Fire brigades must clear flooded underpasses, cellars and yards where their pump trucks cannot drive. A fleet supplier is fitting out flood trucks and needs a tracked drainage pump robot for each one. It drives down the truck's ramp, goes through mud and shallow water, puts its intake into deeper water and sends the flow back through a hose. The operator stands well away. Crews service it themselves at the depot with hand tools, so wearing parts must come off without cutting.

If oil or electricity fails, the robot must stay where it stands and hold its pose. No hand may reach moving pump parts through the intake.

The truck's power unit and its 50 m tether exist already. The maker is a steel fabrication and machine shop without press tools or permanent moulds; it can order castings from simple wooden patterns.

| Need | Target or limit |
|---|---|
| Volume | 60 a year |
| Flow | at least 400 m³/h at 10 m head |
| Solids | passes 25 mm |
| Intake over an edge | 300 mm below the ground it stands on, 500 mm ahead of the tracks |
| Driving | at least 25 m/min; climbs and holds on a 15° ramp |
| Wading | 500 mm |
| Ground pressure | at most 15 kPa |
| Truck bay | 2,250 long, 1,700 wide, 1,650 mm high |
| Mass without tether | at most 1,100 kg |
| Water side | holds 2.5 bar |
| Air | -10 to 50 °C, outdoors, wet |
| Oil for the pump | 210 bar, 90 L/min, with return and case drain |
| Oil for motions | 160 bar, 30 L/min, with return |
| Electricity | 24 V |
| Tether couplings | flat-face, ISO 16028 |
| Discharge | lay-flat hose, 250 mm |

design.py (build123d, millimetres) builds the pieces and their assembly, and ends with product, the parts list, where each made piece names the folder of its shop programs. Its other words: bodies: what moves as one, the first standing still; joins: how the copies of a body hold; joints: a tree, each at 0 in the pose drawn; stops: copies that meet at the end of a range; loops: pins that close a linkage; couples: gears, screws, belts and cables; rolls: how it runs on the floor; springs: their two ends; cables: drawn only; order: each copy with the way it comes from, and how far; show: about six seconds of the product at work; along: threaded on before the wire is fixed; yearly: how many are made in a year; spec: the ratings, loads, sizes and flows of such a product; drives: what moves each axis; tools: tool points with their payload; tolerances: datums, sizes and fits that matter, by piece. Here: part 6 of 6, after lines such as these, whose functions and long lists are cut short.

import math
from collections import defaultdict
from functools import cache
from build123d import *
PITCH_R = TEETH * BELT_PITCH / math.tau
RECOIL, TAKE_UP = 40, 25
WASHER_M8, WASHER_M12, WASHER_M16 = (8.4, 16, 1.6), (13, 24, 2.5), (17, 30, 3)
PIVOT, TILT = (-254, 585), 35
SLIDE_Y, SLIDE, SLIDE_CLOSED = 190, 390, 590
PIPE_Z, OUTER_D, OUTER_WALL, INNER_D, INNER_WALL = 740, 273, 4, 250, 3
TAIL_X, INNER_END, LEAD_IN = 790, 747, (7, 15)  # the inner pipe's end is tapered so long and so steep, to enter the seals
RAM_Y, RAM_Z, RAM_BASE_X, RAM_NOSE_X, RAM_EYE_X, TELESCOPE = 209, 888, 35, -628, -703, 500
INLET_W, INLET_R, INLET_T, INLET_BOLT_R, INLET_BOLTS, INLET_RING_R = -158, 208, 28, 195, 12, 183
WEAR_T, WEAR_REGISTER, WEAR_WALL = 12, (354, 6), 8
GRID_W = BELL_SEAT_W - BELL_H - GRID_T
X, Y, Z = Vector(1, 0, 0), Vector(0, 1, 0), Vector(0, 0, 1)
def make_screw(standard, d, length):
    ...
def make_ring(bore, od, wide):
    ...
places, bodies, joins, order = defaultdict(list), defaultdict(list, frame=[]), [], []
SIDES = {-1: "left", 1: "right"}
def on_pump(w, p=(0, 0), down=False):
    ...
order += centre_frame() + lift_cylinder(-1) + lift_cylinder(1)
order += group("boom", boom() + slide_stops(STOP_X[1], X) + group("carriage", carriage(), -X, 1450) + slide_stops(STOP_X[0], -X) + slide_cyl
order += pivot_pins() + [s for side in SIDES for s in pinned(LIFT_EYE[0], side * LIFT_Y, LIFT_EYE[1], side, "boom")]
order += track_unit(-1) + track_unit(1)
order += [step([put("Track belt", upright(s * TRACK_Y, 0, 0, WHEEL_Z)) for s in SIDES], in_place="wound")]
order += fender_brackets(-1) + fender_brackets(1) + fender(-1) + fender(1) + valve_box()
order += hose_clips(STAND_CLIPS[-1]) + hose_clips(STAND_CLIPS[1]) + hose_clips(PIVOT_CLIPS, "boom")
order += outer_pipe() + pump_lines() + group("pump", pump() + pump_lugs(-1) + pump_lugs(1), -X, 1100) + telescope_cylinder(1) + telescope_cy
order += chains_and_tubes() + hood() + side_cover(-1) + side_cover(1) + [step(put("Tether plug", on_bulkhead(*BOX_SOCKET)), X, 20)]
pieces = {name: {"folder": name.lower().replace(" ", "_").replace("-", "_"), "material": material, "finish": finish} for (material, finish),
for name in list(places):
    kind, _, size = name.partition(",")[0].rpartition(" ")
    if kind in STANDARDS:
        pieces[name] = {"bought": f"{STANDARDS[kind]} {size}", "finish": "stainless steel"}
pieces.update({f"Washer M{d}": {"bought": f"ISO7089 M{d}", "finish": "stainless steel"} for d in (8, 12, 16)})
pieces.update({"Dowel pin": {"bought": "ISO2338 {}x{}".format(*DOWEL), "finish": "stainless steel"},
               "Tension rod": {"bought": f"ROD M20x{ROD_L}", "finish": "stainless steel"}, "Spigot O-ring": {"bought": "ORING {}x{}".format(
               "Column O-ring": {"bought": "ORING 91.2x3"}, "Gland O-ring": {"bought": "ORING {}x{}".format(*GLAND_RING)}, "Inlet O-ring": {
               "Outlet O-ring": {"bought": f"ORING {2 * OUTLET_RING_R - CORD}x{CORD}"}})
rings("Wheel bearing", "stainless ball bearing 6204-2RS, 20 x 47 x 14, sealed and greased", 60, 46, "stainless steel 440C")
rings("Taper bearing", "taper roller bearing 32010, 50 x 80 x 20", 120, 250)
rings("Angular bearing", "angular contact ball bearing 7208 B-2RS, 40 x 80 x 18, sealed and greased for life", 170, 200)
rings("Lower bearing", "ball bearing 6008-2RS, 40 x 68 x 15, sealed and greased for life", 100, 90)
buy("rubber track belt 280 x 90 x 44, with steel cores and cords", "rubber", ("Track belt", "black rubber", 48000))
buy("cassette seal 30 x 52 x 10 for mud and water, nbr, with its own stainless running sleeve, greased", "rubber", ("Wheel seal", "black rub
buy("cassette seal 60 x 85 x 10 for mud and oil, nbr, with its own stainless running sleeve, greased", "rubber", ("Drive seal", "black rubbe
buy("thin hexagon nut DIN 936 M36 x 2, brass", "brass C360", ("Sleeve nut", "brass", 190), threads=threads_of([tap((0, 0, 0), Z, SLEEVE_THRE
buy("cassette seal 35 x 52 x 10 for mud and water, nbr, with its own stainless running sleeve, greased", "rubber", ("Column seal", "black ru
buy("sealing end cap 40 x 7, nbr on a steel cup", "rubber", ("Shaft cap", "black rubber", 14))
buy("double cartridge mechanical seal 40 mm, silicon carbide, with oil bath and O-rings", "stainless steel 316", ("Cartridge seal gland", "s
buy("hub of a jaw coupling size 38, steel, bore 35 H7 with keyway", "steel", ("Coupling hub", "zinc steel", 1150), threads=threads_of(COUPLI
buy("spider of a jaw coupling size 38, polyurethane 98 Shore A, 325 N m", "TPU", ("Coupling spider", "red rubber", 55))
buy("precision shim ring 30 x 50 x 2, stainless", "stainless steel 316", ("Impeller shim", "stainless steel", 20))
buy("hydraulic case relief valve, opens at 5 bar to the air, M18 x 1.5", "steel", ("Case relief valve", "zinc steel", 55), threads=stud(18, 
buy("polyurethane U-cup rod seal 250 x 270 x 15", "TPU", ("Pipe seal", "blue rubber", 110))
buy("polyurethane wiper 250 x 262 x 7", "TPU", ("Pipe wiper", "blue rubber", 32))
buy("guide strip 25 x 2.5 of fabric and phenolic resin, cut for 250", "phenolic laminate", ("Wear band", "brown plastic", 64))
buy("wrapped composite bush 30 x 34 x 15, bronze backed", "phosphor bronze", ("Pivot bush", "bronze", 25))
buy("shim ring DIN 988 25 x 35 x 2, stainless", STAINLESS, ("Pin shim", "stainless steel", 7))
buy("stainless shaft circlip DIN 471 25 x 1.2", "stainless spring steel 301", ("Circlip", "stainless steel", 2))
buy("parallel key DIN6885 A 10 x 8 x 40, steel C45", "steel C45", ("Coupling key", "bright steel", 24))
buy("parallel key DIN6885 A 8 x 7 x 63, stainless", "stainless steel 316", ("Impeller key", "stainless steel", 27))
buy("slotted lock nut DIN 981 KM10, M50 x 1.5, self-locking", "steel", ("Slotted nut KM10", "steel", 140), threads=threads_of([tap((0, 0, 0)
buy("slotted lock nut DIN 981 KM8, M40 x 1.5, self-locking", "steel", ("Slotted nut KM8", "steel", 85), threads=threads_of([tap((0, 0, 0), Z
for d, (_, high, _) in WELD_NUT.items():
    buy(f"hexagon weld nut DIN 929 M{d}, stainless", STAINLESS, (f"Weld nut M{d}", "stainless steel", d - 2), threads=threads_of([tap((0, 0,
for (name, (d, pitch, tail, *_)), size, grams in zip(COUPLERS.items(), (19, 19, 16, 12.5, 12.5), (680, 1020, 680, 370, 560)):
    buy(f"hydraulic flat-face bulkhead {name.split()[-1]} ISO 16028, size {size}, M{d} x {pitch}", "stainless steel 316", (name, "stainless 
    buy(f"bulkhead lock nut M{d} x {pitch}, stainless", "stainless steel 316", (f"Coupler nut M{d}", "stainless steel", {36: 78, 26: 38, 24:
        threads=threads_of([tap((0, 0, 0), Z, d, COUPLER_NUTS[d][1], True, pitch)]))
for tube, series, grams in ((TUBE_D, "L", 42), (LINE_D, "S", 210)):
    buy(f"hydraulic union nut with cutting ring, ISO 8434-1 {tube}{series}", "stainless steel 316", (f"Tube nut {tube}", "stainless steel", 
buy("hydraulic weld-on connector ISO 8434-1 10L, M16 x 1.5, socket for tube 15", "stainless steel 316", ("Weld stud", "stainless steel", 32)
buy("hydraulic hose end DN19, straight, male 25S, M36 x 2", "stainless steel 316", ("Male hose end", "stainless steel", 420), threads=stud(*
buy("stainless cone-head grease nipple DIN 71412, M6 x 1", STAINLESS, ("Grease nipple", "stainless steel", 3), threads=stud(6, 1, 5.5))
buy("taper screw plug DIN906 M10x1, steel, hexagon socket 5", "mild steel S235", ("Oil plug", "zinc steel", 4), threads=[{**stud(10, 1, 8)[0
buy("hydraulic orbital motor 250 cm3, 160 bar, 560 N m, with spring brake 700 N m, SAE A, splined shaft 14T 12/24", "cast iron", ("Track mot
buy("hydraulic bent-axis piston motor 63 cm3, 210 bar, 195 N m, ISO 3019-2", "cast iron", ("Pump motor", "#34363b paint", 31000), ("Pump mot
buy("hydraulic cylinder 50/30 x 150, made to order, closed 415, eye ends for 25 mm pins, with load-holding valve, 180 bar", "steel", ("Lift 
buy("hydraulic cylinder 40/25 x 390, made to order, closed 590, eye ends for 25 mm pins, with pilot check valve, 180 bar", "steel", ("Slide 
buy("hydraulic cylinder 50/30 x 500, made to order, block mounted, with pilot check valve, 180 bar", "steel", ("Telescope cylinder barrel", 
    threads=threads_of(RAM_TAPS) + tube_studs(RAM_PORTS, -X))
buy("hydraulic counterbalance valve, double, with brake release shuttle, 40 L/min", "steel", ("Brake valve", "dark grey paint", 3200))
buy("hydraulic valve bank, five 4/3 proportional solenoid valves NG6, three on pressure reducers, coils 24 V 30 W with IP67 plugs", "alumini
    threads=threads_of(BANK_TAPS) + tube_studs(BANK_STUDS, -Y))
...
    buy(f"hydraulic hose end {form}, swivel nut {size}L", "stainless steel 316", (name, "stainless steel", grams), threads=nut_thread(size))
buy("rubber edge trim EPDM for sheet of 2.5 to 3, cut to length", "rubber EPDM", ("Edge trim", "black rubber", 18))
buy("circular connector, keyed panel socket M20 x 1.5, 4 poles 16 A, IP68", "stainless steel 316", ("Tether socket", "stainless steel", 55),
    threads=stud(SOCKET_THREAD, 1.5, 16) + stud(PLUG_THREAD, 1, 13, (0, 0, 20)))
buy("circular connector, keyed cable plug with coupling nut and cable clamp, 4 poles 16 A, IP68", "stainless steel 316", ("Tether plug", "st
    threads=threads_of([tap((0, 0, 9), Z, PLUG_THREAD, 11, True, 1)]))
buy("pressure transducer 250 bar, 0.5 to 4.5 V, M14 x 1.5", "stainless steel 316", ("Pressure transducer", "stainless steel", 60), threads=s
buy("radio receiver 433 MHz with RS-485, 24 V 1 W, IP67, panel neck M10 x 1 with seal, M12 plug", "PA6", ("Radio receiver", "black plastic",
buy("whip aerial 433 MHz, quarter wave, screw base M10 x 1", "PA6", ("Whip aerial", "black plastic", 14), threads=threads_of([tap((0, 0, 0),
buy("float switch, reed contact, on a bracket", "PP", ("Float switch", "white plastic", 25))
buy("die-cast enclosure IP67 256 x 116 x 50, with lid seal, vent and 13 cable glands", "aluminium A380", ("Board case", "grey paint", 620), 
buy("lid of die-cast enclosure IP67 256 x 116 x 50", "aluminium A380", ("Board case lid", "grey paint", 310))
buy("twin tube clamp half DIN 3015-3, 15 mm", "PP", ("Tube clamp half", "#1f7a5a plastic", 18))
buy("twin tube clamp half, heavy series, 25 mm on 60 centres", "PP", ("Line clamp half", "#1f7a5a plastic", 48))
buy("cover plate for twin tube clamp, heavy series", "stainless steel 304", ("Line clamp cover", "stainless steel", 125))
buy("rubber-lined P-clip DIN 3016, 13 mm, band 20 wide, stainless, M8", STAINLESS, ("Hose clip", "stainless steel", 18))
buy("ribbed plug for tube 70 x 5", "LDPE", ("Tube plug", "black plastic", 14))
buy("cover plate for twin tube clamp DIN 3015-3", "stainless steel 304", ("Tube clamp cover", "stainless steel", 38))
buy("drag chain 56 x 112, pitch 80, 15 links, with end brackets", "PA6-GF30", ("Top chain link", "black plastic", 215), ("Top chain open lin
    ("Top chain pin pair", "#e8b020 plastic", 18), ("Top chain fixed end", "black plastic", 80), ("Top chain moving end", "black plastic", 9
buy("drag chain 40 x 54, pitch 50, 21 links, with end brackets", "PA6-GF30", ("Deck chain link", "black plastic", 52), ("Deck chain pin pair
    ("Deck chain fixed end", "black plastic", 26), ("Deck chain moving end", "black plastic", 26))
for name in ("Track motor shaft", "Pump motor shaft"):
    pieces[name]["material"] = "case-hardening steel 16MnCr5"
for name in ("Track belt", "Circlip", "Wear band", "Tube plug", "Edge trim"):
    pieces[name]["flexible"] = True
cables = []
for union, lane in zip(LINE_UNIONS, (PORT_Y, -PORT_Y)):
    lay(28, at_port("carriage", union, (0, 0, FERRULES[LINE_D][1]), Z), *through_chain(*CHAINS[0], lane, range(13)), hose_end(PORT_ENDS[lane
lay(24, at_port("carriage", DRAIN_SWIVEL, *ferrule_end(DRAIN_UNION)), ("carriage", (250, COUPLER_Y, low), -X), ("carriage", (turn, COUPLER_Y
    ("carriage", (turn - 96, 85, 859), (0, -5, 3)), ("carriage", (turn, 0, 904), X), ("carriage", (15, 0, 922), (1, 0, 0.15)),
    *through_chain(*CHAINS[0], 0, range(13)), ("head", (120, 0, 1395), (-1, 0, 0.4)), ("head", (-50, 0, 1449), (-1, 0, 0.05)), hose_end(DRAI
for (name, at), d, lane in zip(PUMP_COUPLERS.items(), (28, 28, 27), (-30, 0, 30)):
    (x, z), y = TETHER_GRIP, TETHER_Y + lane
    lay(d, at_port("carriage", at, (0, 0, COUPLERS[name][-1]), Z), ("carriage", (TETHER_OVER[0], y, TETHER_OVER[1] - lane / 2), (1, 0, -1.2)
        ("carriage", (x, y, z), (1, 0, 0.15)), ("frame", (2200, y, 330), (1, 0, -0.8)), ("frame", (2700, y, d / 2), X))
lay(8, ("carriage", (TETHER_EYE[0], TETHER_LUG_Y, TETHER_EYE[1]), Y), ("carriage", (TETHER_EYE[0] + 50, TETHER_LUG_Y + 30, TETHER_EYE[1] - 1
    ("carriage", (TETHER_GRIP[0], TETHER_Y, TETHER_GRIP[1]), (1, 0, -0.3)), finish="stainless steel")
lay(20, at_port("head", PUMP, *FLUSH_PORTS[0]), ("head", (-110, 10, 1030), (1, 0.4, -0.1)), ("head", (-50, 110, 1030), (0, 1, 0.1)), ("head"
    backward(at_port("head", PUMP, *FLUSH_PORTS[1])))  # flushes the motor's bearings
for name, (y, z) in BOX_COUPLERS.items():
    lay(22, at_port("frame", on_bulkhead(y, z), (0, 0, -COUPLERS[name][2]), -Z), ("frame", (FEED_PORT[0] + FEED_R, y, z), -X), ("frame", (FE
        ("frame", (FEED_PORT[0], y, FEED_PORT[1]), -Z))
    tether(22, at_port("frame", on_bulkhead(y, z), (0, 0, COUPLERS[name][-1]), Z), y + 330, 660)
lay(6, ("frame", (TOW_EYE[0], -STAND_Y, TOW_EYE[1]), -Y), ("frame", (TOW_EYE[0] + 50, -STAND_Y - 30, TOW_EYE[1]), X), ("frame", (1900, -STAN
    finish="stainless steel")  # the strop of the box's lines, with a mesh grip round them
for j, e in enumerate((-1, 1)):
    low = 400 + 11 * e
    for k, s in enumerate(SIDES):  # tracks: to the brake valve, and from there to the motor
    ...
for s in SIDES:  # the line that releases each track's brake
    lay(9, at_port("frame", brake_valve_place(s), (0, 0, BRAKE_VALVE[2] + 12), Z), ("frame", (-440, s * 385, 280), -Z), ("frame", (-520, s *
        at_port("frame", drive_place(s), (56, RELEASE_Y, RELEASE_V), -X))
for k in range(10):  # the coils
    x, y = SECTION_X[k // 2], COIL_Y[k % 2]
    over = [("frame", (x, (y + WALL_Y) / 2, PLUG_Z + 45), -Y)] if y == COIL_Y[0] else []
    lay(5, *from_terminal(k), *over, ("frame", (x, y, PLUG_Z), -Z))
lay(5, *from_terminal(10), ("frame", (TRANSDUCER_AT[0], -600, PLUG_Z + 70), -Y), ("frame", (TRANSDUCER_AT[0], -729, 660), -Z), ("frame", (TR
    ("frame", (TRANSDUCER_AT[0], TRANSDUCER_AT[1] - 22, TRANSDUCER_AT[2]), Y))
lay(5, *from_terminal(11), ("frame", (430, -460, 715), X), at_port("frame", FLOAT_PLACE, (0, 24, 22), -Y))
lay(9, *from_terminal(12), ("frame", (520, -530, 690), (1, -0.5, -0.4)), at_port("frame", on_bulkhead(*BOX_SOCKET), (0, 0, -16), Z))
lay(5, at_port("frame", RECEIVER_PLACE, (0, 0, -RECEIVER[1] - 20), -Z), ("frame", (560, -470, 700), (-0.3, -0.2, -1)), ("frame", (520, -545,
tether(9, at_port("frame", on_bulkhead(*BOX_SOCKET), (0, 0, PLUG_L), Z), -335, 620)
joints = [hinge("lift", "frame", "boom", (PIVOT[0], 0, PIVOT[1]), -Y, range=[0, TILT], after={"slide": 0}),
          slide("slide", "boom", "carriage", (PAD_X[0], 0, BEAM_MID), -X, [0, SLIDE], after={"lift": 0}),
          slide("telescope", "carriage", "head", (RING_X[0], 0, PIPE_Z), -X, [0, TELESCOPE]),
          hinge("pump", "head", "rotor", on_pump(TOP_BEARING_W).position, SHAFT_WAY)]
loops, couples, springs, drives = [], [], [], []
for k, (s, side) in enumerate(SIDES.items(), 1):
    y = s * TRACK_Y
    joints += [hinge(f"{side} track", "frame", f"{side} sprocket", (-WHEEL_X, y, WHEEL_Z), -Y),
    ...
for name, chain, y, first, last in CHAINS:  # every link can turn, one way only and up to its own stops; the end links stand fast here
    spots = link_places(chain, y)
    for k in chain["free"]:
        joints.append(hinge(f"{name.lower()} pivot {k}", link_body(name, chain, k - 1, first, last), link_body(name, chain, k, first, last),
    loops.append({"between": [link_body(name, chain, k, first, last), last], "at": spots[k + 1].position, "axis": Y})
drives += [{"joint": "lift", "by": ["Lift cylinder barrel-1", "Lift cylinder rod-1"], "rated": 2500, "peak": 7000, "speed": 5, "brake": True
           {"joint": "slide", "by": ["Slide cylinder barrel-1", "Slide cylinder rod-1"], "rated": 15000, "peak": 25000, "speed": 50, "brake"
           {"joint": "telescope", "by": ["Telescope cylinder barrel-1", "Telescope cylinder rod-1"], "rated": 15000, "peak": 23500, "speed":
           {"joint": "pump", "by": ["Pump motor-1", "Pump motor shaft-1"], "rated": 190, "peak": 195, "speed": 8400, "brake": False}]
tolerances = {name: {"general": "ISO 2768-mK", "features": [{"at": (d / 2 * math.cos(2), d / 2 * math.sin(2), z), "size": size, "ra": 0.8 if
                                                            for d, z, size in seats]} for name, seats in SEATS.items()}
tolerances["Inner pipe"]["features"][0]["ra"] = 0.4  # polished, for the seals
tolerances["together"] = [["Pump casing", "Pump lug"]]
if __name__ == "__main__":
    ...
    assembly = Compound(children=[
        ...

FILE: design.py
        *[at * make_screw("ISO7380", 6, 10) for at in places["Button screw M6x10, thread lock"]],  # Button screw M6x10, thread lock
        *[at * make_screw("ISO7380", 6, 12) for at in places["Button screw M6x12, thread lock"]],  # Button screw M6x12, thread lock
        *[at * make_screw("ISO4017", 8, 16) for at in places["Hex screw M8x16, thread lock"]],  # Hex screw M8x16, thread lock
        *[at * make_ring(*WASHER_M8) for at in places["Washer M8"]],  # Washer M8
        *[at * make_ring(*WASHER_M12) for at in places["Washer M12"]],  # Washer M12
        *[at * make_ring(*WASHER_M16) for at in places["Washer M16"]],  # Washer M16
        *[at * make_screw("ISO4017", 10, 70) for at in places["Hex screw M10x70, thread lock"]],  # Hex screw M10x70, thread lock
        *[at * make_screw("ISO7380", 8, 20) for at in places["Button screw M8x20, thread lock"]],  # Button screw M8x20, thread lock
    ])

product = {
    "name": "Tracked drainage pump robot",
    "yearly": 60,
    "pieces": pieces,
    "bodies": bodies,
    "joins": joins,
    "joints": joints,
    "loops": loops,
    "couples": couples,
    "springs": springs,
    "drives": drives,
    "stops": [{"joint": "lift", "at": 0, "between": ["Tie tube-3", "Boom stand-1"]}, {"joint": "lift", "at": TILT, "between": ["Left beam-1", "Boom stand-1"]},
              *[{"joint": "slide", "at": end, "between": ["Slide cylinder rod-1", "Slide cylinder barrel-1"]} for end in (0, SLIDE)],
              *[{"joint": "telescope", "at": end, "between": ["Telescope cylinder rod-1", "Telescope cylinder barrel-1"]} for end in (0, TELESCOPE)],
              *[{"joint": f"{side} recoil", "at": 0, "between": [f"Lock nut M20-{k}", f"Tension sleeve-{k}"]} for k, side in enumerate(SIDES.values(), 1)],
              *[{"joint": f"{side} recoil", "at": RECOIL, "between": [f"Inner fork guide-{k}", f"Inner cheek-{k}"]} for k, side in enumerate(SIDES.values(), 1)]],
    "rolls": {"along": -X, "wheels": []},  # it runs on its two belts, which the sprockets drive, and no wheel touches the floor
    "tools": [{"on": "Strainer grid-1", "at": on_pump(GRID_W).position, "payload_kg": 40}],  # mud, and the water in pump and pipes, by what they ask of the lift
    "tolerances": tolerances,
    "cables": cables,
    "order": order,
    "show": [{"move": {"left track": 120, "right track": 120, "roll": math.radians(120) * PITCH_R}, "seconds": 1.4},
             {"move": {"lift": 28, "slide": 120}, "seconds": 1.4}, {"move": {"telescope": 120}, "seconds": 1},
             {"move": {"pump": -1440}, "seconds": 1.2, "steady": True}, {"move": {"lift": 0, "slide": 0, "telescope": 0}, "seconds": 1.2}],
    "spec": {"grams": 850000, "volts": 24, "use": "vehicle, outdoor, wet", "celsius": [-10, 50], "rpm": 1400,
             "flows": [{"of": "water", "bar": 2.5, "in": on_pump(INLET_W - WEAR_T / 2, (60, 0)).position, "out": (TAIL_X + 100, 0, PIPE_Z), "bore": 50}]},
}
